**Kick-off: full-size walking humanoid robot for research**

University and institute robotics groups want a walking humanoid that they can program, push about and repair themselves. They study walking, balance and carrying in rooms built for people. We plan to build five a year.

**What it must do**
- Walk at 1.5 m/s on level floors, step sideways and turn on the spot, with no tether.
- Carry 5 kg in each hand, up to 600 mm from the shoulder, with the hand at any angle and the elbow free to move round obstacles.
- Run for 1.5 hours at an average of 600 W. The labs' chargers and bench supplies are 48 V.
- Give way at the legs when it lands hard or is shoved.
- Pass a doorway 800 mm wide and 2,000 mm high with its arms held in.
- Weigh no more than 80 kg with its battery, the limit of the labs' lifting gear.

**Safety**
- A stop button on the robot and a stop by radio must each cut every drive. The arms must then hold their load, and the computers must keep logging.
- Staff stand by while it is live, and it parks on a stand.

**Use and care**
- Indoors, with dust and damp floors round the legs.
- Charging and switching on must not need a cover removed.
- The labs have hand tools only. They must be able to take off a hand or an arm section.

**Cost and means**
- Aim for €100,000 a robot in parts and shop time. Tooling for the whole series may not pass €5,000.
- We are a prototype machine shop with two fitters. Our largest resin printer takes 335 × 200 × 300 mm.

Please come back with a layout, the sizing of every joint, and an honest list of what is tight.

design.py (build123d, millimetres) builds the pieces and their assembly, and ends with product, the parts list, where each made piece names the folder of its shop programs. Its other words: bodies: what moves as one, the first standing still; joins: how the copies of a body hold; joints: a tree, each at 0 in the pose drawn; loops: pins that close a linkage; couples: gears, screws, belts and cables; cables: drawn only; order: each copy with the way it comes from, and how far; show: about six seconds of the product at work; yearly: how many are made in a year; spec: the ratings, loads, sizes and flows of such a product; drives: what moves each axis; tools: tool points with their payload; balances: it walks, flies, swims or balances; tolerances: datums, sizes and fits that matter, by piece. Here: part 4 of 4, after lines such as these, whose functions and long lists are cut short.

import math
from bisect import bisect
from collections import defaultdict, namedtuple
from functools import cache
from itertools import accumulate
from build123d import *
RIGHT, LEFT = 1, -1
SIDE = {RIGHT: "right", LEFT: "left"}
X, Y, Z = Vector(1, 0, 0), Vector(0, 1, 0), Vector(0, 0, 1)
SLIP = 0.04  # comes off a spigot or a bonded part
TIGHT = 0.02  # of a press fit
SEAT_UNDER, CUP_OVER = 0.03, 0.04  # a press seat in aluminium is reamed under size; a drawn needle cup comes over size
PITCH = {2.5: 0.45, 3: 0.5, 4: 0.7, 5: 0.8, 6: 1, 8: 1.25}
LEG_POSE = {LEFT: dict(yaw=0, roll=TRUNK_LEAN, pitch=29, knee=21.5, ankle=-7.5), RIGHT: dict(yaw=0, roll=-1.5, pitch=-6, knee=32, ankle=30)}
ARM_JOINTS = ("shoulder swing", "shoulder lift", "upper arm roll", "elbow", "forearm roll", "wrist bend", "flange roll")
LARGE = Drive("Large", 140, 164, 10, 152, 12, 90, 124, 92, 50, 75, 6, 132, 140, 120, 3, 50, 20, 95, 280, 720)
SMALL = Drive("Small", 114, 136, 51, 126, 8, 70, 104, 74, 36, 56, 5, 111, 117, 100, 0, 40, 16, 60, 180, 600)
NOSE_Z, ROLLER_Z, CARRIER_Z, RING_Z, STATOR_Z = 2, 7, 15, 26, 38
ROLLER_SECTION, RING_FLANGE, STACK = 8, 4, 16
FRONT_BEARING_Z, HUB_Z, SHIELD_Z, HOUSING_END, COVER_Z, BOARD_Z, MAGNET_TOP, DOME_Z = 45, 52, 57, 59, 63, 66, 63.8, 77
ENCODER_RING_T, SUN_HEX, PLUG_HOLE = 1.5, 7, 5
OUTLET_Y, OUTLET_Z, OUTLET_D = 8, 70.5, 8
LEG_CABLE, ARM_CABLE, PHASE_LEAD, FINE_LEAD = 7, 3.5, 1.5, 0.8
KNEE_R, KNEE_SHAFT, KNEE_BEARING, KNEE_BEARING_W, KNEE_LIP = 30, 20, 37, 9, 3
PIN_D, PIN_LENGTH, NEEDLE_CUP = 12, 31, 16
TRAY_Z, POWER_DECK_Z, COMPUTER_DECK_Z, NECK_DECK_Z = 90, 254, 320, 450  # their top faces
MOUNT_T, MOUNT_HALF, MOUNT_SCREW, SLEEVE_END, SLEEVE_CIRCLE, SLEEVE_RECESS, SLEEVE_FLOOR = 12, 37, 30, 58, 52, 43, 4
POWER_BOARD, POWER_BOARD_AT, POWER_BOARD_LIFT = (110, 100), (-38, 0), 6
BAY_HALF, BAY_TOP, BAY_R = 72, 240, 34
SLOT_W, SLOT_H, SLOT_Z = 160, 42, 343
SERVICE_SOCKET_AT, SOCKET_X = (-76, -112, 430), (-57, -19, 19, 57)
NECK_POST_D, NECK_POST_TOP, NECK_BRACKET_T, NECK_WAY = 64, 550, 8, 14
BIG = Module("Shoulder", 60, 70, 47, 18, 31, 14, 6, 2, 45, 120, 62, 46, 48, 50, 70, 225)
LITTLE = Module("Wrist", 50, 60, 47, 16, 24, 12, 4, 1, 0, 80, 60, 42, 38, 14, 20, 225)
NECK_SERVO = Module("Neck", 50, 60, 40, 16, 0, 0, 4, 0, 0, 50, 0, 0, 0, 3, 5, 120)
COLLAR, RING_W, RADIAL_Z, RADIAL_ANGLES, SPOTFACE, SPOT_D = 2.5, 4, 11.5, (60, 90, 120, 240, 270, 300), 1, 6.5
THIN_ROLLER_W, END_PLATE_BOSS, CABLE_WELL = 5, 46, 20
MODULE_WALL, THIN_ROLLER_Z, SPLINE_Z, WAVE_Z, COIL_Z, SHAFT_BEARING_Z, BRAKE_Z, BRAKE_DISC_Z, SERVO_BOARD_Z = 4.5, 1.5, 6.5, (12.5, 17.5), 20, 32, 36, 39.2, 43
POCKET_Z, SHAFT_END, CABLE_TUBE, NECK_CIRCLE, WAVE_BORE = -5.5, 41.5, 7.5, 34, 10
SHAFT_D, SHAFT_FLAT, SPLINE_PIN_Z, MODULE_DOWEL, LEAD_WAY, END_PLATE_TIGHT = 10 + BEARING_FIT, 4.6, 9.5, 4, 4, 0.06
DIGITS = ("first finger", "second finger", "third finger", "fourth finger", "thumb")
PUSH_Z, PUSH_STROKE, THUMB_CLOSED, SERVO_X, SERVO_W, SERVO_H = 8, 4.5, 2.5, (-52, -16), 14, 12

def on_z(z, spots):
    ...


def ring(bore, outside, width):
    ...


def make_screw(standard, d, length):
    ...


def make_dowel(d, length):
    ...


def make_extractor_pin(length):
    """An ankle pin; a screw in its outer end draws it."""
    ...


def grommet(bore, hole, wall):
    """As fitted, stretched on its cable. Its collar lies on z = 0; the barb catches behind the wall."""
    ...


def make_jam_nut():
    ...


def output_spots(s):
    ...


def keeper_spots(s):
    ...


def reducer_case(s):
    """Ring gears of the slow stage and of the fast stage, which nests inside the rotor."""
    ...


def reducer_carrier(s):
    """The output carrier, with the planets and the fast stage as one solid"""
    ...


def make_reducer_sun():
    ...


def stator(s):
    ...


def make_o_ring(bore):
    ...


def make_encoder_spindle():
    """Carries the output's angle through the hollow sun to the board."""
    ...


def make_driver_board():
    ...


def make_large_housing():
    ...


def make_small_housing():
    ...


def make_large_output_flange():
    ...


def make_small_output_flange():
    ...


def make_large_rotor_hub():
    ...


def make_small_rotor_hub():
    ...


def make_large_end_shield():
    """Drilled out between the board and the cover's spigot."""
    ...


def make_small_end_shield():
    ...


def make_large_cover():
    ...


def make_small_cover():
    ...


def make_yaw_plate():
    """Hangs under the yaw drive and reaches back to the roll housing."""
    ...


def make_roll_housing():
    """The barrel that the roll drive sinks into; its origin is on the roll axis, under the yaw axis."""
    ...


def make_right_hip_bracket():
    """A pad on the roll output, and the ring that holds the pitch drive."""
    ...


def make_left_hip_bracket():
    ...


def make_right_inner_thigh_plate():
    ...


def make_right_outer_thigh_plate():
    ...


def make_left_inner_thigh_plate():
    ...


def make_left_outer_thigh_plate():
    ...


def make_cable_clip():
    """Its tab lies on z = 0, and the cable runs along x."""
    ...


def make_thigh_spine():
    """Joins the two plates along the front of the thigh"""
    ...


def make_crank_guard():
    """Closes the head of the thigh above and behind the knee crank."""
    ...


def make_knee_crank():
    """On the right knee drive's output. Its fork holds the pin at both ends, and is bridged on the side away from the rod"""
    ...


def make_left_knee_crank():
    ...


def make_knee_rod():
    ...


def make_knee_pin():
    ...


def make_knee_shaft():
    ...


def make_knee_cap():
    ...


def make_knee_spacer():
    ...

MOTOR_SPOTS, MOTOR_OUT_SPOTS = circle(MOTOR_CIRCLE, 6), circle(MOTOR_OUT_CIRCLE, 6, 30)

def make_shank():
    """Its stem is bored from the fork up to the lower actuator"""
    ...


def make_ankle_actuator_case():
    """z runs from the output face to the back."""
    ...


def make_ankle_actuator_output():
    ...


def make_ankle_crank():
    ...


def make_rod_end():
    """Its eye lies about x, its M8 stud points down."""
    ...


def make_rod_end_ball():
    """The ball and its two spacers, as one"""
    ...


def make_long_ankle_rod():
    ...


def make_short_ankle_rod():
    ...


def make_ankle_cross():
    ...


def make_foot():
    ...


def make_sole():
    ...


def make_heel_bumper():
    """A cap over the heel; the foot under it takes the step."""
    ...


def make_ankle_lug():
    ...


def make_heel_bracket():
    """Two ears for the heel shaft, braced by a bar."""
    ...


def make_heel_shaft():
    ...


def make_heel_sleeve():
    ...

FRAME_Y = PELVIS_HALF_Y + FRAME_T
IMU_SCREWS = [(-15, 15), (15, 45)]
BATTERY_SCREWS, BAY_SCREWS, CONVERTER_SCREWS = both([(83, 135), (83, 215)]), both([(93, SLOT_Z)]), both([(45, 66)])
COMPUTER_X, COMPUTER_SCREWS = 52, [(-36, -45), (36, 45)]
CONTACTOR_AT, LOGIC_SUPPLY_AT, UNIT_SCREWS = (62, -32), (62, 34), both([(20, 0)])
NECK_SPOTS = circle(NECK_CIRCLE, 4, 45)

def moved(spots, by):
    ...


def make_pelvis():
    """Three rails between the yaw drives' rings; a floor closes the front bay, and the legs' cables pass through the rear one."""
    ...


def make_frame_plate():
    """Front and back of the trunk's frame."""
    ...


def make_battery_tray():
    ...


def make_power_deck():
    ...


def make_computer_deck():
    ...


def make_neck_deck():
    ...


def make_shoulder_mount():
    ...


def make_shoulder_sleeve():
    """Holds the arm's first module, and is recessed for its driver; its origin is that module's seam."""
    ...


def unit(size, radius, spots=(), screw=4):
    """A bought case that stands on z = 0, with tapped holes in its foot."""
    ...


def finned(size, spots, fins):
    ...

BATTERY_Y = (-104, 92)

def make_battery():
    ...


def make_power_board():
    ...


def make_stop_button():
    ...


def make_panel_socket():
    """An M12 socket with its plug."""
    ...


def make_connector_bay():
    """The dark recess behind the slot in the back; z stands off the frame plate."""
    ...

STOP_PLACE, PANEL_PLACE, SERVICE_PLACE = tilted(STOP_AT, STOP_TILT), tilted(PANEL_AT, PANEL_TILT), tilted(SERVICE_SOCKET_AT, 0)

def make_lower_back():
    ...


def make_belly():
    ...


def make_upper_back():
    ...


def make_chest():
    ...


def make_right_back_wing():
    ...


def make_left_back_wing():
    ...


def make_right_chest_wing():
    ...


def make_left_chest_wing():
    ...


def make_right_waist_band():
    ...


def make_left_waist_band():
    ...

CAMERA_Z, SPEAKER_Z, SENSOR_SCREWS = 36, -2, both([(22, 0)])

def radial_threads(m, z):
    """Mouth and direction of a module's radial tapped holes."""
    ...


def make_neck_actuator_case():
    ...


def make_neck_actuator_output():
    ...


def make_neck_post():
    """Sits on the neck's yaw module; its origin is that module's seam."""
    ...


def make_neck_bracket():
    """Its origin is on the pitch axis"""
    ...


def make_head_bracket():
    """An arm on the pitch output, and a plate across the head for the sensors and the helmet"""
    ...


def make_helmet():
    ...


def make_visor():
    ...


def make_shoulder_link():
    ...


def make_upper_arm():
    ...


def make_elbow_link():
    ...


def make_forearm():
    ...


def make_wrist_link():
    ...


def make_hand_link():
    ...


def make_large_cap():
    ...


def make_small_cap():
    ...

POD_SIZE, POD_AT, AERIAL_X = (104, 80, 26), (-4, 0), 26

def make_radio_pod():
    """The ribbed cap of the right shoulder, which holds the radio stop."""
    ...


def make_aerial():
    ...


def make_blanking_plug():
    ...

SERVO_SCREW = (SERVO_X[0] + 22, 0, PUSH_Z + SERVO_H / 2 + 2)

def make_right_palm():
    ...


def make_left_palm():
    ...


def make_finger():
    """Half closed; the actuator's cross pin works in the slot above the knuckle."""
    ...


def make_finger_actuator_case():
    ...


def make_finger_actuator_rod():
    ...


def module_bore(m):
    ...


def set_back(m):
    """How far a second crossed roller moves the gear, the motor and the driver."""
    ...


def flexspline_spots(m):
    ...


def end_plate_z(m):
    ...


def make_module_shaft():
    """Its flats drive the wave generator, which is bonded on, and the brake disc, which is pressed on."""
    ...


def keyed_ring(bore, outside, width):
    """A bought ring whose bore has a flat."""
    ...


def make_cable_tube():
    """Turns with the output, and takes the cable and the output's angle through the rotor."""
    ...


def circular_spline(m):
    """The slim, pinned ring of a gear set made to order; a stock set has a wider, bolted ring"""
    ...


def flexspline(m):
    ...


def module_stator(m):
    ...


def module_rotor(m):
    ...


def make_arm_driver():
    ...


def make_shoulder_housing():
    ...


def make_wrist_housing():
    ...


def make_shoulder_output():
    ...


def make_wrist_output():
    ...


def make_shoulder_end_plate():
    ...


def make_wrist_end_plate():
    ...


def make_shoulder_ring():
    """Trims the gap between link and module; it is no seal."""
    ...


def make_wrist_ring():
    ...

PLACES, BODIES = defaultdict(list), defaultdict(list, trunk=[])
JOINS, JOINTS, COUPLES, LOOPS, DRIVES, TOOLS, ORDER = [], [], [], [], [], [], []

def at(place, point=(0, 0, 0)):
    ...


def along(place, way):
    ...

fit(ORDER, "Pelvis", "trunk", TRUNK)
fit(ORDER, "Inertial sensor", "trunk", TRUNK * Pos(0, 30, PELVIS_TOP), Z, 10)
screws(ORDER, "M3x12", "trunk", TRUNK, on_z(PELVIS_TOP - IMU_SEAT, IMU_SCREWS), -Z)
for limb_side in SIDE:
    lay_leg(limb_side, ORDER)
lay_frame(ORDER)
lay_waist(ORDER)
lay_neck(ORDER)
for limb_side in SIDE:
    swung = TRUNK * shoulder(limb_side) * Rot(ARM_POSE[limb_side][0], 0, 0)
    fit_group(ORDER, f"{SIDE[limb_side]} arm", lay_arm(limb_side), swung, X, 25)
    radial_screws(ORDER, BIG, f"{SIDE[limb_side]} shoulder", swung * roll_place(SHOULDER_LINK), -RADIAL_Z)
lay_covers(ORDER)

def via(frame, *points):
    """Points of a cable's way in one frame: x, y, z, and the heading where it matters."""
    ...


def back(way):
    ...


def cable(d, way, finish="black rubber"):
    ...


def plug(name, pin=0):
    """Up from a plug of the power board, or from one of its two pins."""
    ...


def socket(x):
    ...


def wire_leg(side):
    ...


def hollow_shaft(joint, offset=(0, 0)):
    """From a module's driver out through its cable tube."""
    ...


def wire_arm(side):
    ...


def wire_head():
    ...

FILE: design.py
def wire_trunk():
    deck = COMPUTER_DECK_Z
    for pin, finish in ((-1, "red rubber"), (1, "black rubber")):  # single cores of 10 mm2
        y = 2 + 3.6 * pin
        cable(LEG_CABLE, via("trunk", (52, y, BAY_TOP, Z), (52, y, 268, Z), (29, y, 292, -X)) + back(plug("battery", pin)), finish)
        cable(LEG_CABLE, plug("contactor", pin) + via("trunk", (34, y - 28, 294, X)), "red rubber")
    cable(3, plug("coil") + via("trunk", (4, -44, 288), (34, -46, 292, X)))
    cable(4, plug("logic") + via("trunk", (24, 30, 296), (44, 32, 284, -Z)))
    cable(4, via("trunk", (70, 30, 284, Z), (66, 30, deck, Z)))
    cable(4, via("trunk", (54, 44, 284, Z), (30, 44, 303), (-20, 42, 304), (-44, 40, deck, Z)))
    cable(6, plug("arms") + via("trunk", (-104, 26, 292), (-124, 10, 255), (-116, -40, 190), (-102, -70, 156), (-84, -82, 122), (-70, -80, 81)))
    cable(4, plug("bus") + via("trunk", (-56, -36, deck, Z)))
    cable(3, via("trunk", (*at(STOP_PLACE, (0, 0, -28)), Vector(along(STOP_PLACE, -Z))), (14, -46, 440), (0, -32, 390, -Z), (0, -32, 312, -Z)) + back(plug("stop")))
    cable(3, via("trunk", (-10, 52, 60, Y), (-34, 62, 60), (-78, 52, 70), (-88, 44, 100), (-112, 44, 240), (-116, 40, 325), (-99, 36, 345, X)))
    cable(3, via("trunk", (*at(PANEL_PLACE), Vector(along(PANEL_PLACE, -Z))), (-40, -80, 430), (-44, -62, 400), (-46, -40, 368, -Z)))
    cable(4, via("trunk", (*at(SERVICE_PLACE, (0, 0, -14)), Y), (-72, -70, 412), (-70, -44, 368, -Z)))
    cable(3, via("trunk", (54, -112, 170, X), (66, -118, 184), (60, BATTERY_Y[0], 202, Y)))
    for x in SOCKET_X:
        cable(4, via("trunk", (x, -FRAME_Y - 3, SLOT_Z, Y), (x, -56, SLOT_Z, Y)))

    service = via("trunk", (*at(SERVICE_PLACE, (0, 0, 24)), -Y))
    cable(6, socket(SOCKET_X[3]) + via("trunk", (82, -143, 358), (114, -155, 330), (82, -162, 301), (32, -152, 314)) + back(socket(SOCKET_X[2])))
    cable(6, socket(SOCKET_X[0]) + via("trunk", (-80, -136, 354), (-116, -138, 360), (-146, -140, 328), (-124, -146, 297), (-100, -152, 318), (-84, -160, 372), (-76, -160, 414)) + back(service))
    cable(6, service + via("trunk", (-58, -158, 414), (-32, -156, 386), (-16, -146, 356)) + back(socket(SOCKET_X[1])))
    pod = POD_SIZE[1] / 2
    loop = via("radio", (22, -18, 8, -Y), (22, -pod, 8, -Y), (0, -pod - 34, 14), (-36, -pod - 42, 16), (-40, -pod - 20, 10), (-30, -pod, 8, Y), (-30, -30, 8, Y), (-27, -17, 2.4), (-12, -2, -2))
    neck = via("right shoulder", (-24, 52, -3), (-38, 43, -4), (-48, 24, -4), (-64, 2, -4)) + back(hollow_shaft("right shoulder swing", (0, 1.8))) + via("right shoulder swing drive", (4, 4, SLEEVE_END + MOUNT_T - 2, Z))
    cable(2.5, loop + neck + via("trunk", (106, 6, 358), (112, 10, 318), (96, 16, 302), (80, 20, 284, -Z)), "grey rubber")
    cable(2.5, via("trunk", (74, 20, 284, Z), (50, 12, 305), (10, -14, 306), (-18, -36, 292)) + back(plug("stop")), "grey rubber")


# Rails
#   48 V, 60 A: the battery, through its fuse, to the power board. The branch fuses there are 58 V blades.
#     The key on the battery monitor turns the pack's protection board, and so the whole robot, on and off.
#   48 V motor bus: the contactor closes it once the precharge resistor has filled the drives; a suppressor diode clamps it. The stop
#     button and the radio stop lie in series with the contactor's coil, so either cuts every drive; the arms' brakes then close.
#   48 V, 30 A to each leg: one cable with CAN from drive to drive (yaw, pitch, roll, knee, both ankle actuators). Each hip and
#     knee motor and its two encoders hang on the driver board under its cover; the ankle actuators have their own.
#   24 V, 25 A: the arm supply, on the motor bus. One cable with CAN an arm, fused at 10 A, from driver to driver through the hollow
#     shafts; each driver runs its module's motor, brake and two encoders. The last feeds the five finger actuators. A third, 5 A, feeds the neck.
#     What the arms give back as they lower a load returns through the arm supply to the motor bus.
#   12 V, 12 A: the logic supply, ahead of the contactor, for both computers and their fans, and for the radio stop, which has a cable
#     of its own through the right shoulder; the two cores of its contact run on to the power board's stop plug.
#   5 V: from the computers to the inertial sensor, the display, the camera and the speech unit.
CABLES = []
wire_trunk()
wire_head()
for limb_side in SIDE:
    wire_leg(limb_side)
    wire_arm(limb_side)



def posture(side, leg, arm):
    n = SIDE[side]
    moves = {f"{n} {joint}": angle - LEG_POSE[side][key] for joint, key, angle in zip(("hip pitch", "knee", "ankle pitch"), ("pitch", "knee", "ankle"), leg)}
    return moves | {f"{n} {joint}": angle for joint, angle in zip(ARM_JOINTS, arm)}


def beat(seconds, left, right, left_arm=(0,) * 7, right_arm=(0,) * 7, yaw=0, sway=0, neck=(0, 0), grip=0):
    moves = posture(LEFT, left, left_arm) | posture(RIGHT, right, right_arm) | {"neck yaw": neck[0], "neck pitch": neck[1]}
    for side, n in SIDE.items():
        moves |= {f"{n} hip yaw": yaw, f"{n} hip roll": side * sway, f"{n} ankle roll": sway} | {f"{n} {digit} push": min(grip, THUMB_CLOSED) if digit == "thumb" else grip for digit in DIGITS}
    return {"move": moves, "seconds": seconds}


AHEAD, BEHIND, STANCE, SWING = (29, 21.5, -7.5), (-6, 32, 30), (14, 26, 12), (50, 92, 20)
SHOW = [
    beat(0.7, STANCE, SWING, (-15, 0, 0, 0, 0, 0, 0), (-10, 0, 0, 0, 0, 0, 0), sway=3),
    beat(0.7, BEHIND, AHEAD, (-30, 0, 0, -15, 0, 0, 0), (-25, 0, 0, -10, 0, 0, 0), yaw=6, neck=(15, 0)),
    beat(0.7, SWING, STANCE, (-15, 0, 0, 0, 0, 0, 0), (-10, 0, 0, 0, 0, 0, 0), sway=-3),
    beat(0.7, AHEAD, BEHIND, yaw=-6, neck=(-15, 0)),
    beat(1.3, STANCE, STANCE, (-55, 15, 20, -20, -40, -50, 45), (55, -15, -20, 20, 40, -40, -45), neck=(30, 10), grip=-PUSH_STROKE),
    beat(0.7, STANCE, STANCE, (-55, 15, 20, -20, -40, -50, 45), (55, -15, -20, 20, 40, -40, -45), neck=(-30, 10), grip=PUSH_STROKE),
    beat(1.2, AHEAD, BEHIND),
]

# ---------------------------------------------------------------- Pieces

def made(folder, material, finish, **more):
    return {"folder": folder, "material": material, "finish": finish, **more}


def bought(name, finish, grams, threads=None, **more):
    return {"bought": name, "finish": finish, "grams": grams, **more} | ({"threads": threads} if threads else {})


def tapped(points, way, d, depth):
    return [{"male": False, "d": d, "pitch": PITCH[d], "from": list(p), "to": list(Vector(p) - way * depth)} for p in points]


def male(d, pitch, start, end):
    return [{"male": True, "d": d, "pitch": pitch, "from": [0, 0, start], "to": [0, 0, end]}]


PIECES = {
    "Pelvis": made("pelvis", "aluminium 7075-T6", "aluminium"),
    "Small housing": made("small_housing", "aluminium 7075-T6", "aluminium"),
    "Small output flange": made("small_output_flange", "aluminium 7075-T6", "aluminium"),
    "Small rotor hub": made("small_rotor_hub", "alloy steel 42CrMo4", "steel"),
    "Small end shield": made("small_end_shield", "aluminium 6061-T6", "aluminium"),
    "Encoder spindle": made("encoder_spindle", "stainless steel 303", "stainless steel"),
    "Driver board": made("driver_board", "FR4", "green plastic"),
    "Small cover": made("small_cover", "aluminium 6061-T6", "aluminium"),
    "Roll housing": made("roll_housing", "aluminium 7075-T6", "aluminium"),
    "Yaw plate": made("yaw_plate", "aluminium 7075-T6", "aluminium"),
    "Right hip bracket": made("right_hip_bracket", "aluminium 7075-T6", "aluminium"),
    "Large housing": made("large_housing", "aluminium 7075-T6", "aluminium"),
    "Large output flange": made("large_output_flange", "aluminium 7075-T6", "aluminium"),
    "Large rotor hub": made("large_rotor_hub", "alloy steel 42CrMo4", "steel"),
    "Large end shield": made("large_end_shield", "aluminium 6061-T6", "aluminium"),
    "Large cover": made("large_cover", "aluminium 6061-T6", "aluminium"),
    "Right inner thigh plate": made("right_inner_thigh_plate", "aluminium 7075-T6", "aluminium"),
    "Crank guard": made("crank_guard", "aluminium 7075-T6", "aluminium"),
    "Thigh spine": made("thigh_spine", "aluminium 7075-T6", "aluminium"),
    "Right outer thigh plate": made("right_outer_thigh_plate", "aluminium 7075-T6", "aluminium"),
    "Knee crank": made("knee_crank", "alloy steel 42CrMo4", "steel"),
    "Knee rod": made("knee_rod", "aluminium 7075-T6", "black anodised"),
    "Knee pin": made("knee_pin", "bearing steel 100Cr6", "steel"),
    "Shank": made("shank", "aluminium 7075-T6", "aluminium"),
    "Foot": made("foot", "aluminium 7075-T6", "aluminium"),
    "Ankle lug": made("ankle_lug", "aluminium 7075-T6", "aluminium"),
    "Heel bracket": made("heel_bracket", "aluminium 7075-T6", "aluminium"),
    "Heel bumper": made("heel_bumper", "resin", "grey paint"),
    "Sole": made("sole", "rubber NR", "black rubber"),
    "Ankle cross": made("ankle_cross", "alloy steel 42CrMo4", "steel"),
    "Ankle crank": made("ankle_crank", "alloy steel 42CrMo4", "steel"),
    "Long ankle rod": made("long_ankle_rod", "stainless steel 303", "stainless steel"),
    "Short ankle rod": made("short_ankle_rod", "stainless steel 303", "stainless steel"),
    "Heel sleeve": made("heel_sleeve", "stainless steel 303", "stainless steel"),
    "Heel shaft": made("heel_shaft", "alloy steel 42CrMo4", "steel"),
    "Knee spacer": made("knee_spacer", "stainless steel 303", "stainless steel"),
    "Knee shaft": made("knee_shaft", "alloy steel 42CrMo4", "steel"),
    "Knee cap": made("knee_cap", "aluminium 7075-T6", "aluminium"),
    "Left hip bracket": made("left_hip_bracket", "aluminium 7075-T6", "aluminium"),
    "Left inner thigh plate": made("left_inner_thigh_plate", "aluminium 7075-T6", "aluminium"),
    "Left outer thigh plate": made("left_outer_thigh_plate", "aluminium 7075-T6", "aluminium"),
    "Left knee crank": made("left_knee_crank", "alloy steel 42CrMo4", "steel"),
    "Frame plate": made("frame_plate", "aluminium 6061-T6", "black anodised"),
    "Battery tray": made("battery_tray", "aluminium 6061-T6", "black anodised"),
    "Power deck": made("power_deck", "aluminium 6061-T6", "black anodised"),
    "Power board": made("power_board", "FR4", "green plastic"),
    "Computer deck": made("computer_deck", "aluminium 6061-T6", "black anodised"),
    "Neck deck": made("neck_deck", "aluminium 6061-T6", "black anodised"),
    "Shoulder mount": made("shoulder_mount", "aluminium 7075-T6", "aluminium"),
    "Shoulder sleeve": made("shoulder_sleeve", "aluminium 6061-T6", "grey anodised"),
    "Shoulder housing": made("shoulder_housing", "aluminium 7075-T6", "aluminium"),
    "Shoulder output": made("shoulder_output", "aluminium 7075-T6", "aluminium"),
    "Module shaft": made("module_shaft", "alloy steel 42CrMo4", "steel"),
    "Shoulder end plate": made("shoulder_end_plate", "aluminium 6061-T6", "aluminium"),
    "Cable tube": made("cable_tube", "stainless steel 304", "stainless steel"),
    "Shoulder ring": made("shoulder_ring", "rubber EPDM", "black rubber"),
    "Connector bay": made("connector_bay", "resin", "black paint"),
    "Right waist band": made("right_waist_band", "resin", "white paint"),
    "Left waist band": made("left_waist_band", "resin", "white paint"),
    "Neck post": made("neck_post", "aluminium 6061-T6", "black anodised"),
    "Neck bracket": made("neck_bracket", "aluminium 6061-T6", "black anodised"),
    "Head bracket": made("head_bracket", "aluminium 6061-T6", "black anodised"),
    "Helmet": made("helmet", "resin", "white paint", inside="black paint"),
    "Visor": made("visor", "resin", "#15181c plastic"),
    "Shoulder link": made("shoulder_link", "aluminium A356", "white paint"),
    "Radio pod": made("radio_pod", "resin", "grey paint"),
    "Upper arm": made("upper_arm", "aluminium A356", "white paint"),
    "Elbow link": made("elbow_link", "aluminium A356", "white paint"),
    "Elbow cap": made("large_cap", "resin", "white paint"),
    "Forearm": made("forearm", "aluminium A356", "white paint"),
    "Wrist ring": made("wrist_ring", "rubber EPDM", "black rubber"),
    "Wrist housing": made("wrist_housing", "aluminium 7075-T6", "aluminium"),
    "Wrist output": made("wrist_output", "aluminium 7075-T6", "aluminium"),
    "Wrist end plate": made("wrist_end_plate", "aluminium 6061-T6", "aluminium"),
    "Wrist link": made("wrist_link", "aluminium A356", "white paint"),
    "Wrist cap": made("small_cap", "resin", "white paint"),
    "Hand link": made("hand_link", "aluminium A356", "white paint"),
    "Right palm": made("right_palm", "resin", "white paint"),
    "Pale finger": made("finger", "resin", "white paint"),
    "Shoulder cap": made("large_cap", "resin", "grey paint"),
    "Left palm": made("left_palm", "resin", "black paint"),
    "Dark finger": made("finger", "resin", "black paint"),
    "Lower back": made("lower_back", "resin", "white paint"),
    "Belly": made("belly", "resin", "white paint"),
    "Upper back": made("upper_back", "resin", "white paint"),
    "Right back wing": made("right_back_wing", "resin", "white paint"),
    "Left back wing": made("left_back_wing", "resin", "white paint"),
    "Chest": made("chest", "resin", "white paint"),
    "Right chest wing": made("right_chest_wing", "resin", "white paint"),
    "Left chest wing": made("left_chest_wing", "resin", "white paint"),
    "Inertial sensor": bought("inertial measurement unit 5 V", "#c8551e paint", 45, tapped(on_z(0, moved(IMU_SCREWS, (0, -30))), -Z, 3, 7.5)),
    "Screw M3x12": {"bought": "ISO4762 M3x12"},
    "Small crossed roller outer ring": bought("full-complement crossed roller bearing CRBS 708 V, 70 x 86 x 8", "steel", 55),
    "Small crossed roller inner ring": bought("full-complement crossed roller bearing CRBS 708 V, 70 x 86 x 8", "steel", 45),
    "Small reducer case": bought("two-stage planetary reducer 25:1, 180 N m peak", "blackened steel", 230),
    "Small reducer carrier": bought("two-stage planetary reducer 25:1, 180 N m peak", "steel", 250, tapped(on_z(CARRIER_Z, output_spots(SMALL)), -Z, SMALL.out_screw, 13) + tapped(on_z(CARRIER_Z, keeper_spots(SMALL)), -Z, 4, 8)),
    "Small reducer sun": bought("two-stage planetary reducer 25:1, 180 N m peak", "steel", 14),
    "Screw M4x12": {"bought": "ISO4762 M4x12"},
    "Small lip seal": bought("shaft lip seal NBR 74 x 82 x 4", "black rubber", 6, material="rubber NBR"),
    "Dowel 6x24": {"bought": "ISO2338 6x24"},
    "Screw M4x16": {"bought": "ISO4762 M4x16"},
    "Rotor bearing outer ring": {"bought": "BEARING 6801"},
    "Rotor bearing inner ring": {"bought": "BEARING 6801"},
    "Rotor shim": bought("spacer ring 12 x 14.5 x 2", "steel", 1),
    "Small stator": bought("frameless brushless motor 104 x 16, 48 V, 2.6 N m rated, 7.6 N m peak", "copper", 390),
    "Small rotor": bought("frameless brushless motor 104 x 16, 48 V, 2.6 N m rated, 7.6 N m peak", "nickel", 105),
    "Encoder ring": bought("magnetic encoder ring 17 x 10.5 x 1.5", "nickel", 1.5),
    "Encoder magnet": {"bought": "MAGNET 4x2"},
    "Button screw M3x8": {"bought": "ISO7380 M3x8"},
    "Small O-ring": {"bought": "ORING 96x1.5"},
    "Drive grommet": bought("rubber grommet for an 8 hole", "black rubber", 0.2, material="rubber EPDM"),
    "Small cover plug": bought("blind rubber grommet for a 5 hole in 2 plate", "black rubber", 0.1, material="rubber EPDM"),
    "Screw M5x20": {"bought": "ISO4762 M5x20"},
    "Dowel 6x12": {"bought": "ISO2338 6x12"},
    "Screw M6x20": {"bought": "ISO4762 M6x20"},
    "Screw M5x40": {"bought": "ISO4762 M5x40"},
    "Screw M5x35": {"bought": "ISO4762 M5x35"},
    "Large crossed roller outer ring": bought("full-complement crossed roller bearing CRBS 908 V, 90 x 106 x 8", "steel", 70),
    "Large crossed roller inner ring": bought("full-complement crossed roller bearing CRBS 908 V, 90 x 106 x 8", "steel", 60),
    "Large reducer case": bought("two-stage planetary reducer 25:1, 280 N m peak", "blackened steel", 330),
    "Large reducer carrier": bought("two-stage planetary reducer 25:1, 280 N m peak", "steel", 430, tapped(on_z(CARRIER_Z, output_spots(LARGE)), -Z, LARGE.out_screw, 13) + tapped(on_z(CARRIER_Z, keeper_spots(LARGE)), -Z, 4, 8)),
    "Large reducer sun": bought("two-stage planetary reducer 25:1, 280 N m peak", "steel", 14),
    "Large lip seal": bought("shaft lip seal NBR 94 x 102 x 4", "black rubber", 6, material="rubber NBR"),
    "Large stator": bought("frameless brushless motor 124 x 16, 48 V, 4 N m rated, 12 N m peak", "copper", 520),
    "Large rotor": bought("frameless brushless motor 124 x 16, 48 V, 4 N m rated, 12 N m peak", "nickel", 130),
    "Large O-ring": {"bought": "ORING 116x1.5"},
    "Large cover plug": bought("blind rubber grommet for a 5 hole in 2 plate", "black rubber", 0.1, material="rubber EPDM"),
    "Screw M6x35": {"bought": "ISO4762 M6x35"},
    "Dowel 6x50": {"bought": "ISO2338 6x50"},
    "Screw M6x30": {"bought": "ISO4762 M6x30"},
    "Rod needle bearing": bought("full-complement needle bearing HN1212, 12 x 16 x 12", "steel", 7),
    "Screw M5x55": {"bought": "ISO4762 M5x55"},
    "Cable clip": bought("nylon P-clip for 7 mm cable", "black plastic", 0.6, material="PA6"),
    "Screw M4x10": {"bought": "ISO4762 M4x10"},
    "Ankle needle bearing": bought("needle bearing HK1210, 12 x 16 x 10", "steel", 5),
    "Ankle pin 12x68": bought("hardened ground dowel pin with M6 extractor thread ISO 8735 12 x 68", "steel", 60),
    "Ankle pin 12x20": bought("hardened ground dowel pin with M6 extractor thread ISO 8735 12 x 20", "steel", 18),
    "Ankle actuator case": bought("servo actuator 48 V, planetary 10:1, 18 N m rated, 55 N m peak, two encoders and driver", "aluminium", 720),
    "Ankle actuator output": bought("servo actuator 48 V, planetary 10:1, 18 N m rated, 55 N m peak, two encoders and driver", "steel", 130, tapped(on_z(0, MOTOR_OUT_SPOTS), -Z, 5, 10)),
    "Button screw M5x16": {"bought": "ISO7380 M5x16"},
    "Rod end": bought("rod end M8, 8 bore, with spacers for 22 degrees of tilt", "steel", 28, male(8, 1.25, -14, -42)),
    "Rod end ball": bought("rod end M8, 8 bore, with spacers for 22 degrees of tilt", "steel", 10),
    "Jam nut": {"bought": "ISO4035 M8"},
    "Button screw M8x30": {"bought": "ISO7380 M8x30"},
    "Button screw M5x10": {"bought": "ISO7380 M5x10"},
    "Knee bearing outer ring": bought("full-complement sealed ball bearing 6904 V, 20 x 37 x 9", "steel", 22),
    "Knee bearing inner ring": bought("full-complement sealed ball bearing 6904 V, 20 x 37 x 9", "steel", 15),
    "Button screw M8x20": {"bought": "ISO7380 M8x20"},
    "Screw M5x16": {"bought": "ISO4762 M5x16"},
    "Board spacer": bought("nylon spacer 3.2 x 6 x 6", "white plastic", 0.2, material="PA6"),
    "Contactor": bought("DC contactor 100 A with 48 V coil, 2 W", "black plastic", 220, tapped(on_z(0, UNIT_SCREWS), -Z, 4, 10)),
    "Logic supply": bought("DC-DC converter 48 V to 12 V, 150 W", "black anodised", 210, tapped(on_z(0, UNIT_SCREWS), -Z, 4, 10)),
    "Motion computer": bought("motion control computer 12 V 30 W with fan and four CAN ports", "black anodised", 560, tapped(on_z(0, COMPUTER_SCREWS), -Z, 4, 10)),
    "Vision computer": bought("perception computer 12 V 60 W with fan", "black anodised", 900, tapped(on_z(0, COMPUTER_SCREWS), -Z, 4, 10)),
    "Neck actuator case": bought("hollow servo actuator 24 V, 50:1, 3 N m rated, 5 N m peak, with encoder and driver", "black paint", 260, tapped(on_z(NECK_SERVO.case, NECK_SPOTS), Z, 3, 10)),
    "Neck actuator output": bought("hollow servo actuator 24 V, 50:1, 3 N m rated, 5 N m peak, with encoder and driver", "black paint", 90, tapped(on_z(-NECK_SERVO.output, NECK_SPOTS), -Z, 3, 10) + [t for point, way in radial_threads(NECK_SERVO, -RADIAL_Z) for t in tapped([point], way, 3, 6)]),
    "Screw M3x16": {"bought": "ISO4762 M3x16"},
    "Shoulder crossed roller outer ring": bought("crossed roller bearing CRBT405, 40 x 51 x 5, matched in pairs", "steel", 17),
    "Shoulder crossed roller inner ring": bought("crossed roller bearing CRBT405, 40 x 51 x 5, matched in pairs", "steel", 15),
    "Shoulder circular spline": bought("strain wave gear set, size 17, 120:1", "steel", 34),
    "Shoulder flexspline": bought("strain wave gear set, size 17, 120:1", "steel", 45, tapped(on_z(SPLINE_Z, flexspline_spots(BIG)), -Z, 3, 4.5)),
    "Shoulder wave generator": bought("strain wave gear set, size 17, 120:1", "steel", 35),
    "Dowel 4x6": {"bought": "ISO2338 4x6"},
    "Dowel 4x10": {"bought": "ISO2338 4x10"},
    "Shoulder stator": bought("frameless brushless motor 51 x 14, 24 V, 0.54 N m rated, 1.7 N m peak", "copper", 105),
    "Shoulder rotor": bought("frameless brushless motor 51 x 14, 24 V, 0.54 N m rated, 1.7 N m peak", "nickel", 32),
    "Module bearing outer ring": bought("ball bearing 6700, 10 x 15 x 4", "steel", 1),
    "Module bearing inner ring": bought("ball bearing 6700, 10 x 15 x 4", "steel", 0.8),
    "Lead bush": bought("nylon bush 3.2 x 4 x 6.5", "white plastic", 0.05, material="PA6"),
    "Brake body": bought("power-off brake 24 V 2 W, 0.5 N m", "blackened steel", 11),
    "Brake disc": bought("power-off brake 24 V 2 W, 0.5 N m", "steel", 3),
    "Motor encoder disc": bought("magnetic encoder ring 20 x 10 x 1", "nickel", 1.5),
    "Output encoder disc": bought("magnetic encoder ring 12 x 7.5 x 1", "nickel", 0.5),
    "Arm driver": bought("round servo driver 24 V 25 A peak with CAN, brake output and two encoder heads", "green plastic", 14),
    "Arm supply": bought("bidirectional DC-DC converter 48 V to 24 V, 600 W, with three fused outputs", "black anodised", 850, tapped(on_z(0, moved(CONVERTER_SCREWS, (0, -48))), -Z, 4, 10)),
    "Panel socket": bought("M12 panel socket with keyed plug", "black plastic", 22, male(12, 1, 0, -14)),
    "Socket nut": bought("panel nut M12 x 1", "nickel", 3, [{"male": False, "d": 12, "pitch": 1, "from": [0, 0, 0], "to": [0, 0, 4]}]),
    "Battery": bought("lithium-ion battery pack 48 V 25 Ah in a hard case, with protection board, thermistor and 60 A fuse", "#14161f plastic", 8000),
    "Screw M4x8": {"bought": "ISO4762 M4x8"},
    "Battery monitor": bought("battery monitor with charging socket and on-off key for the pack", "#8fa6d6 plastic", 120),
    "Button screw M3x10": {"bought": "ISO7380 M3x10"},
    "Neck grommet": bought("rubber grommet for a 14 hole", "black rubber", 0.6, material="rubber EPDM"),
    "Depth camera": bought("depth camera 5 V USB", "black anodised", 75, tapped(on_z(0, moved(SENSOR_SCREWS, (-14, 0))), -Z, 3, 7.5)),
    "Speech unit": bought("microphone array with loudspeaker 5 V 3 W", "black plastic", 90, tapped(on_z(0, moved(SENSOR_SCREWS, (-14, 0))), -Z, 3, 7.5)),
    "Radio stop receiver": bought("radio stop receiver 12 V, its contact closed only while it hears its transmitter", "black plastic", 30),
    "Aerial": bought("whip aerial 433 MHz", "black rubber", 8),
    "White plug": bought("blanking plug for a 36 hole, white", "white plastic", 4, material="LDPE"),
    "Wrist crossed roller outer ring": bought("crossed roller bearing CRBT305, 30 x 41 x 5", "steel", 13),
    "Wrist crossed roller inner ring": bought("crossed roller bearing CRBT305, 30 x 41 x 5", "steel", 11),
    "Wrist circular spline": bought("strain wave gear set, size 14, 80:1", "steel", 27),
    "Wrist flexspline": bought("strain wave gear set, size 14, 80:1", "steel", 30, tapped(on_z(SPLINE_Z, flexspline_spots(LITTLE)), -Z, 3, 4.5)),
    "Wrist wave generator": bought("strain wave gear set, size 14, 80:1", "steel", 20),
    "Wrist stator": bought("frameless brushless motor 41 x 12, 24 V, 0.23 N m rated, 0.75 N m peak", "copper", 68),
    "Wrist rotor": bought("frameless brushless motor 41 x 12, 24 V, 0.23 N m rated, 0.75 N m peak", "nickel", 20),
    "Dark plug": bought("blanking plug for a 36 hole, black", "black plastic", 4, material="LDPE"),
    "Finger actuator case": bought("self-locking micro linear servo actuator 24 V, 10 mm stroke, 50 N rated, 100 N peak, holds 100 N without power", "black plastic", 20, tapped([(SERVO_SCREW[0], 0, PUSH_Z + SERVO_H / 2)], Z, 3, 3.6)),

    "Finger actuator rod": bought("self-locking micro linear servo actuator 24 V, 10 mm stroke, 50 N rated, 100 N peak, holds 100 N without power", "steel", 4),
    "Button screw M3x5": {"bought": "ISO7380 M3x5"},
    "Dowel 3x80": {"bought": "ISO2338 3x80"},
    "Dowel 3x20": {"bought": "ISO2338 3x20"},
    "Stop button": bought("emergency stop button 22 mm, 40 mushroom, two normally closed contacts", "#c23a44 plastic", 45, male(22, 1, 0, -14)),
    "Stop button nut": bought("panel nut M22 x 1", "black plastic", 2, [{"male": False, "d": 22, "pitch": 1, "from": [0, 0, 0], "to": [0, 0, 4]}]),
    "Status display": bought("status display 5 V", "grey plastic", 20),
}


def copies(piece, shape):
    return [Part(shape.wrapped.Moved(place.wrapped)) for place in PLACES[piece]]


if __name__ == "__main__":
    assembly = Compound(children=[
        *copies("Pelvis", make_pelvis()),  # Pelvis
        *copies("Inertial sensor", unit((44, 44, 18), 4, moved(IMU_SCREWS, (0, -30)), 3)),  # Inertial sensor
        *copies("Screw M3x12", make_screw("ISO4762", 3, 12)),  # Screw M3x12
        *copies("Small housing", make_small_housing()),  # Small housing
        *copies("Small crossed roller outer ring", ring(SMALL.bearing + 8.2, SMALL.bearing + 16, ROLLER_SECTION)),  # Small crossed roller outer ring
        *copies("Small crossed roller inner ring", ring(SMALL.bearing, SMALL.bearing + 7.8, ROLLER_SECTION)),  # Small crossed roller inner ring
        *copies("Small reducer case", reducer_case(SMALL)),  # Small reducer case
        *copies("Small reducer carrier", reducer_carrier(SMALL)),  # Small reducer carrier
        *copies("Small reducer sun", make_reducer_sun()),  # Small reducer sun
        *copies("Screw M4x12", make_screw("ISO4762", 4, 12)),  # Screw M4x12
        *copies("Small lip seal", ring(SMALL.bearing + 4, SMALL.bearing + 12.1, 4)),  # Small lip seal
        *copies("Small output flange", make_small_output_flange()),  # Small output flange
        *copies("Dowel 6x24", make_dowel(6, 24)),  # Dowel 6x24
        *copies("Screw M4x16", make_screw("ISO4762", 4, 16)),  # Screw M4x16
        *copies("Rotor bearing outer ring", ring(15.3, 21, 5)),  # Rotor bearing outer ring
        *copies("Rotor bearing inner ring", ring(12, 14.9, 5)),  # Rotor bearing inner ring
        *copies("Rotor shim", ring(12.1, 14.5, HUB_Z - FRONT_BEARING_Z - 5)),  # Rotor shim
        *copies("Small stator", stator(SMALL)),  # Small stator
        *copies("Small rotor hub", make_small_rotor_hub()),  # Small rotor hub
        *copies("Small rotor", ring(SMALL.rotor - 8, SMALL.rotor, STACK)),  # Small rotor
        *copies("Small end shield", make_small_end_shield()),  # Small end shield
        *copies("Encoder ring", ring(10.5, 17, ENCODER_RING_T)),  # Encoder ring
        *copies("Encoder spindle", make_encoder_spindle()),  # Encoder spindle
        *copies("Encoder magnet", make_dowel(4, 2)),  # Encoder magnet
        *copies("Driver board", make_driver_board()),  # Driver board
        *copies("Button screw M3x8", make_screw("ISO7380", 3, 8)),  # Button screw M3x8
        *copies("Small O-ring", make_o_ring(SMALL.dome - 4)),  # Small O-ring
        *copies("Small cover", make_small_cover()),  # Small cover
        *copies("Drive grommet", grommet(LEG_CABLE, OUTLET_D, 3.6)),  # Drive grommet
        *copies("Small cover plug", grommet(0, PLUG_HOLE, 2)),  # Small cover plug
        *copies("Screw M5x20", make_screw("ISO4762", 5, 20)),  # Screw M5x20
        *copies("Roll housing", make_roll_housing()),  # Roll housing
        *copies("Dowel 6x12", make_dowel(6, 12)),  # Dowel 6x12
        *copies("Yaw plate", make_yaw_plate()),  # Yaw plate
        *copies("Screw M6x20", make_screw("ISO4762", 6, 20)),  # Screw M6x20
        *copies("Screw M5x40", make_screw("ISO4762", 5, 40)),  # Screw M5x40
        *copies("Right hip bracket", make_right_hip_bracket()),  # Right hip bracket
        *copies("Screw M5x35", make_screw("ISO4762", 5, 35)),  # Screw M5x35
        *copies("Large housing", make_large_housing()),  # Large housing
        *copies("Large crossed roller outer ring", ring(LARGE.bearing + 8.2, LARGE.bearing + 16, ROLLER_SECTION)),  # Large crossed roller outer ring
        *copies("Large crossed roller inner ring", ring(LARGE.bearing, LARGE.bearing + 7.8, ROLLER_SECTION)),  # Large crossed roller inner ring
        *copies("Large reducer case", reducer_case(LARGE)),  # Large reducer case
        *copies("Large reducer carrier", reducer_carrier(LARGE)),  # Large reducer carrier
        *copies("Large reducer sun", make_reducer_sun()),  # Large reducer sun
        *copies("Large lip seal", ring(LARGE.bearing + 4, LARGE.bearing + 12.1, 4)),  # Large lip seal
        *copies("Large output flange", make_large_output_flange()),  # Large output flange
        *copies("Large stator", stator(LARGE)),  # Large stator
        *copies("Large rotor hub", make_large_rotor_hub()),  # Large rotor hub
        *copies("Large rotor", ring(LARGE.rotor - 8, LARGE.rotor, STACK)),  # Large rotor
        *copies("Large end shield", make_large_end_shield()),  # Large end shield
        *copies("Large O-ring", make_o_ring(LARGE.dome - 4)),  # Large O-ring
        *copies("Large cover", make_large_cover()),  # Large cover
        *copies("Large cover plug", grommet(0, PLUG_HOLE, 2)),  # Large cover plug
        *copies("Right inner thigh plate", make_right_inner_thigh_plate()),  # Right inner thigh plate
        *copies("Crank guard", make_crank_guard()),  # Crank guard
        *copies("Screw M6x35", make_screw("ISO4762", 6, 35)),  # Screw M6x35
        *copies("Thigh spine", make_thigh_spine()),  # Thigh spine
        *copies("Dowel 6x50", make_dowel(6, 50)),  # Dowel 6x50
        *copies("Right outer thigh plate", make_right_outer_thigh_plate()),  # Right outer thigh plate
        *copies("Knee crank", make_knee_crank()),  # Knee crank
        *copies("Screw M6x30", make_screw("ISO4762", 6, 30)),  # Screw M6x30
        *copies("Knee rod", make_knee_rod()),  # Knee rod
        *copies("Rod needle bearing", ring(PIN_D + 0.06, NEEDLE_CUP + CUP_OVER, 12)),  # Rod needle bearing
        *copies("Knee pin", make_knee_pin()),  # Knee pin
        *copies("Screw M5x55", make_screw("ISO4762", 5, 55)),  # Screw M5x55
        *copies("Cable clip", make_cable_clip()),  # Cable clip
        *copies("Screw M4x10", make_screw("ISO4762", 4, 10)),  # Screw M4x10
        *copies("Shank", make_shank()),  # Shank
        *copies("Ankle needle bearing", ring(PIN_D + 0.04, NEEDLE_CUP + CUP_OVER, 10)),  # Ankle needle bearing
        *copies("Foot", make_foot()),  # Foot
        *copies("Ankle lug", make_ankle_lug()),  # Ankle lug
        *copies("Heel bracket", make_heel_bracket()),  # Heel bracket
        *copies("Heel bumper", make_heel_bumper()),  # Heel bumper
        *copies("Sole", make_sole()),  # Sole
        *copies("Ankle cross", make_ankle_cross()),  # Ankle cross
        *copies("Ankle pin 12x68", make_extractor_pin(68)),  # Ankle pin 12x68
        *copies("Ankle pin 12x20", make_extractor_pin(20)),  # Ankle pin 12x20
        *copies("Ankle actuator case", make_ankle_actuator_case()),  # Ankle actuator case
        *copies("Ankle actuator output", make_ankle_actuator_output()),  # Ankle actuator output
        *copies("Ankle crank", make_ankle_crank()),  # Ankle crank
        *copies("Button screw M5x16", make_screw("ISO7380", 5, 16)),  # Button screw M5x16
        *copies("Long ankle rod", make_long_ankle_rod()),  # Long ankle rod
        *copies("Rod end", make_rod_end()),  # Rod end
        *copies("Rod end ball", make_rod_end_ball()),  # Rod end ball
        *copies("Jam nut", make_jam_nut()),  # Jam nut
        *copies("Button screw M8x30", make_screw("ISO7380", 8, 30)),  # Button screw M8x30
        *copies("Short ankle rod", make_short_ankle_rod()),  # Short ankle rod
        *copies("Heel sleeve", make_heel_sleeve()),  # Heel sleeve
        *copies("Heel shaft", make_heel_shaft()),  # Heel shaft
        *copies("Button screw M5x10", make_screw("ISO7380", 5, 10)),  # Button screw M5x10
        *copies("Knee spacer", make_knee_spacer()),  # Knee spacer
        *copies("Knee bearing outer ring", ring(28.7, KNEE_BEARING, KNEE_BEARING_W)),  # Knee bearing outer ring
        *copies("Knee bearing inner ring", ring(KNEE_SHAFT, 28.3, KNEE_BEARING_W)),  # Knee bearing inner ring
        *copies("Knee shaft", make_knee_shaft()),  # Knee shaft
        *copies("Knee cap", make_knee_cap()),  # Knee cap
        *copies("Button screw M8x20", make_screw("ISO7380", 8, 20)),  # Button screw M8x20
        *copies("Left hip bracket", make_left_hip_bracket()),  # Left hip bracket
        *copies("Left inner thigh plate", make_left_inner_thigh_plate()),  # Left inner thigh plate
        *copies("Left outer thigh plate", make_left_outer_thigh_plate()),  # Left outer thigh plate
        *copies("Left knee crank", make_left_knee_crank()),  # Left knee crank
        *copies("Frame plate", make_frame_plate()),  # Frame plate
        *copies("Screw M5x16", make_screw("ISO4762", 5, 16)),  # Screw M5x16
        *copies("Battery tray", make_battery_tray()),  # Battery tray
        *copies("Power deck", make_power_deck()),  # Power deck
        *copies("Board spacer", ring(3.2, 6, POWER_BOARD_LIFT)),  # Board spacer
        *copies("Power board", make_power_board()),  # Power board
        *copies("Contactor", unit((56, 42, 46), 4, UNIT_SCREWS, 4)),  # Contactor
        *copies("Logic supply", finned((64, 42, 30), UNIT_SCREWS, 7)),  # Logic supply
        *copies("Computer deck", make_computer_deck()),  # Computer deck
        *copies("Motion computer", finned((94, 112, 48), COMPUTER_SCREWS, 9)),  # Motion computer
        *copies("Vision computer", finned((94, 112, 62), COMPUTER_SCREWS, 9)),  # Vision computer
        *copies("Neck deck", make_neck_deck()),  # Neck deck
        *copies("Neck actuator case", make_neck_actuator_case()),  # Neck actuator case
        *copies("Neck actuator output", make_neck_actuator_output()),  # Neck actuator output
        *copies("Screw M3x16", make_screw("ISO4762", 3, 16)),  # Screw M3x16
        *copies("Shoulder mount", make_shoulder_mount()),  # Shoulder mount
        *copies("Shoulder sleeve", make_shoulder_sleeve()),  # Shoulder sleeve
        *copies("Shoulder housing", make_shoulder_housing()),  # Shoulder housing
        *copies("Shoulder crossed roller outer ring", ring(module_bore(BIG) - 5.3, module_bore(BIG), THIN_ROLLER_W)),  # Shoulder crossed roller outer ring
        *copies("Shoulder crossed roller inner ring", ring(module_bore(BIG) - 11, module_bore(BIG) - 5.7, THIN_ROLLER_W)),  # Shoulder crossed roller inner ring
        *copies("Shoulder circular spline", circular_spline(BIG)),  # Shoulder circular spline
        *copies("Shoulder flexspline", flexspline(BIG)),  # Shoulder flexspline
        *copies("Shoulder wave generator", keyed_ring(WAVE_BORE, module_bore(BIG) - 8.5, WAVE_Z[1] - WAVE_Z[0])),  # Shoulder wave generator
        *copies("Dowel 4x6", make_dowel(4, 6)),  # Dowel 4x6
        *copies("Shoulder output", make_shoulder_output()),  # Shoulder output
        *copies("Dowel 4x10", make_dowel(4, 10)),  # Dowel 4x10
        *copies("Shoulder stator", module_stator(BIG)),  # Shoulder stator
        *copies("Module shaft", make_module_shaft()),  # Module shaft
        *copies("Shoulder rotor", module_rotor(BIG)),  # Shoulder rotor
        *copies("Shoulder end plate", make_shoulder_end_plate()),  # Shoulder end plate
        *copies("Module bearing outer ring", ring(12.7, 15, 4)),  # Module bearing outer ring
        *copies("Module bearing inner ring", ring(10, 12.3, 4)),  # Module bearing inner ring
        *copies("Lead bush", ring(3.2, LEAD_WAY - SLIP, SERVO_BOARD_Z - end_plate_z(BIG))),  # Lead bush
        *copies("Brake body", ring(13.5, 28, 3)),  # Brake body
        *copies("Brake disc", keyed_ring(SHAFT_D - TIGHT, 26, 1)),  # Brake disc
        *copies("Motor encoder disc", ring(10 + SLIP, 20, 1)),  # Motor encoder disc
        *copies("Cable tube", make_cable_tube()),  # Cable tube
        *copies("Output encoder disc", ring(CABLE_TUBE + SLIP, 12, 1)),  # Output encoder disc
        *copies("Arm driver", make_arm_driver()),  # Arm driver
        *copies("Shoulder ring", make_shoulder_ring()),  # Shoulder ring
        *copies("Arm supply", finned((152, 66, 46), moved(CONVERTER_SCREWS, (0, -48)), 11)),  # Arm supply
        *copies("Connector bay", make_connector_bay()),  # Connector bay
        *copies("Panel socket", make_panel_socket()),  # Panel socket
        *copies("Socket nut", ring(12, 17, 4)),  # Socket nut
        *copies("Battery", make_battery()),  # Battery
        *copies("Screw M4x8", make_screw("ISO4762", 4, 8)),  # Screw M4x8
        *copies("Battery monitor", unit((72, 84, 18), 4)),  # Battery monitor
        *copies("Right waist band", make_right_waist_band()),  # Right waist band
        *copies("Button screw M3x10", make_screw("ISO7380", 3, 10)),  # Button screw M3x10
        *copies("Left waist band", make_left_waist_band()),  # Left waist band
        *copies("Neck post", make_neck_post()),  # Neck post
        *copies("Neck bracket", make_neck_bracket()),  # Neck bracket
        *copies("Neck grommet", grommet(NECK_WAY - 2, NECK_WAY, NECK_BRACKET_T)),  # Neck grommet
        *copies("Head bracket", make_head_bracket()),  # Head bracket
        *copies("Depth camera", unit((90, 25, 25), 4, moved(SENSOR_SCREWS, (-14, 0)), 3)),  # Depth camera
        *copies("Speech unit", unit((84, 30, 22), 4, moved(SENSOR_SCREWS, (-14, 0)), 3)),  # Speech unit
        *copies("Helmet", make_helmet()),  # Helmet
        *copies("Visor", make_visor()),  # Visor
        *copies("Shoulder link", make_shoulder_link()),  # Shoulder link
        *copies("Radio pod", make_radio_pod()),  # Radio pod
        *copies("Radio stop receiver", unit((64, 36, 12), 4)),  # Radio stop receiver
        *copies("Aerial", make_aerial()),  # Aerial
        *copies("Upper arm", make_upper_arm()),  # Upper arm
        *copies("White plug", make_blanking_plug()),  # White plug
        *copies("Elbow link", make_elbow_link()),  # Elbow link
        *copies("Elbow cap", make_large_cap()),  # Elbow cap
        *copies("Forearm", make_forearm()),  # Forearm
        *copies("Wrist ring", make_wrist_ring()),  # Wrist ring
        *copies("Wrist housing", make_wrist_housing()),  # Wrist housing
        *copies("Wrist crossed roller outer ring", ring(module_bore(LITTLE) - 5.3, module_bore(LITTLE), THIN_ROLLER_W)),  # Wrist crossed roller outer ring
        *copies("Wrist crossed roller inner ring", ring(module_bore(LITTLE) - 11, module_bore(LITTLE) - 5.7, THIN_ROLLER_W)),  # Wrist crossed roller inner ring
        *copies("Wrist circular spline", circular_spline(LITTLE)),  # Wrist circular spline
        *copies("Wrist flexspline", flexspline(LITTLE)),  # Wrist flexspline
        *copies("Wrist wave generator", keyed_ring(WAVE_BORE, module_bore(LITTLE) - 8.5, WAVE_Z[1] - WAVE_Z[0])),  # Wrist wave generator
        *copies("Wrist output", make_wrist_output()),  # Wrist output
        *copies("Wrist stator", module_stator(LITTLE)),  # Wrist stator
        *copies("Wrist rotor", module_rotor(LITTLE)),  # Wrist rotor
        *copies("Wrist end plate", make_wrist_end_plate()),  # Wrist end plate
        *copies("Wrist link", make_wrist_link()),  # Wrist link
        *copies("Wrist cap", make_small_cap()),  # Wrist cap
        *copies("Hand link", make_hand_link()),  # Hand link
        *copies("Dark plug", make_blanking_plug()),  # Dark plug
        *copies("Right palm", make_right_palm()),  # Right palm
        *copies("Finger actuator case", make_finger_actuator_case()),  # Finger actuator case
        *copies("Finger actuator rod", make_finger_actuator_rod()),  # Finger actuator rod
        *copies("Button screw M3x5", make_screw("ISO7380", 3, 5)),  # Button screw M3x5
        *copies("Pale finger", make_finger()),  # Pale finger
        *copies("Dowel 3x80", make_dowel(3, 80)),  # Dowel 3x80
        *copies("Dowel 3x20", make_dowel(3, 20)),  # Dowel 3x20
        *copies("Shoulder cap", make_large_cap()),  # Shoulder cap
        *copies("Left palm", make_left_palm()),  # Left palm
        *copies("Dark finger", make_finger()),  # Dark finger
        *copies("Lower back", make_lower_back()),  # Lower back
        *copies("Belly", make_belly()),  # Belly
        *copies("Upper back", make_upper_back()),  # Upper back
        *copies("Right back wing", make_right_back_wing()),  # Right back wing
        *copies("Left back wing", make_left_back_wing()),  # Left back wing
        *copies("Stop button", make_stop_button()),  # Stop button
        *copies("Stop button nut", ring(22, 29, 4)),  # Stop button nut
        *copies("Status display", unit((48, 44, 4), 4)),  # Status display
        *copies("Chest", make_chest()),  # Chest
        *copies("Right chest wing", make_right_chest_wing()),  # Right chest wing
        *copies("Left chest wing", make_left_chest_wing()),  # Left chest wing
    ])

product = {
    "name": "Full-size walking research humanoid",
    "yearly": 5,
    "pieces": PIECES,
    "bodies": dict(BODIES),
    "joins": JOINS,
    "joints": JOINTS,
    "couples": COUPLES,
    "loops": LOOPS,
    "drives": DRIVES,
    "tools": TOOLS,
    "balances": True,
    "cables": CABLES,
    "order": ORDER,
    "tolerances": {"Shoulder output": {"datums": [[module_bore(BIG) / 2 - 4.5, 0, THIN_ROLLER_Z], [module_bore(BIG) / 2 - 5.5, 0, SPLINE_Z]],  # its hub ends flush with the pair of bearings
                                       "features": [{"at": [CABLE_TUBE, 0, SPLINE_Z + set_back(BIG)], "place": 0.015}]}},
    "show": SHOW,
    "spec": {"grams": 72000, "volts": 48, "watts": 600, "run_hours": 1.5},
}
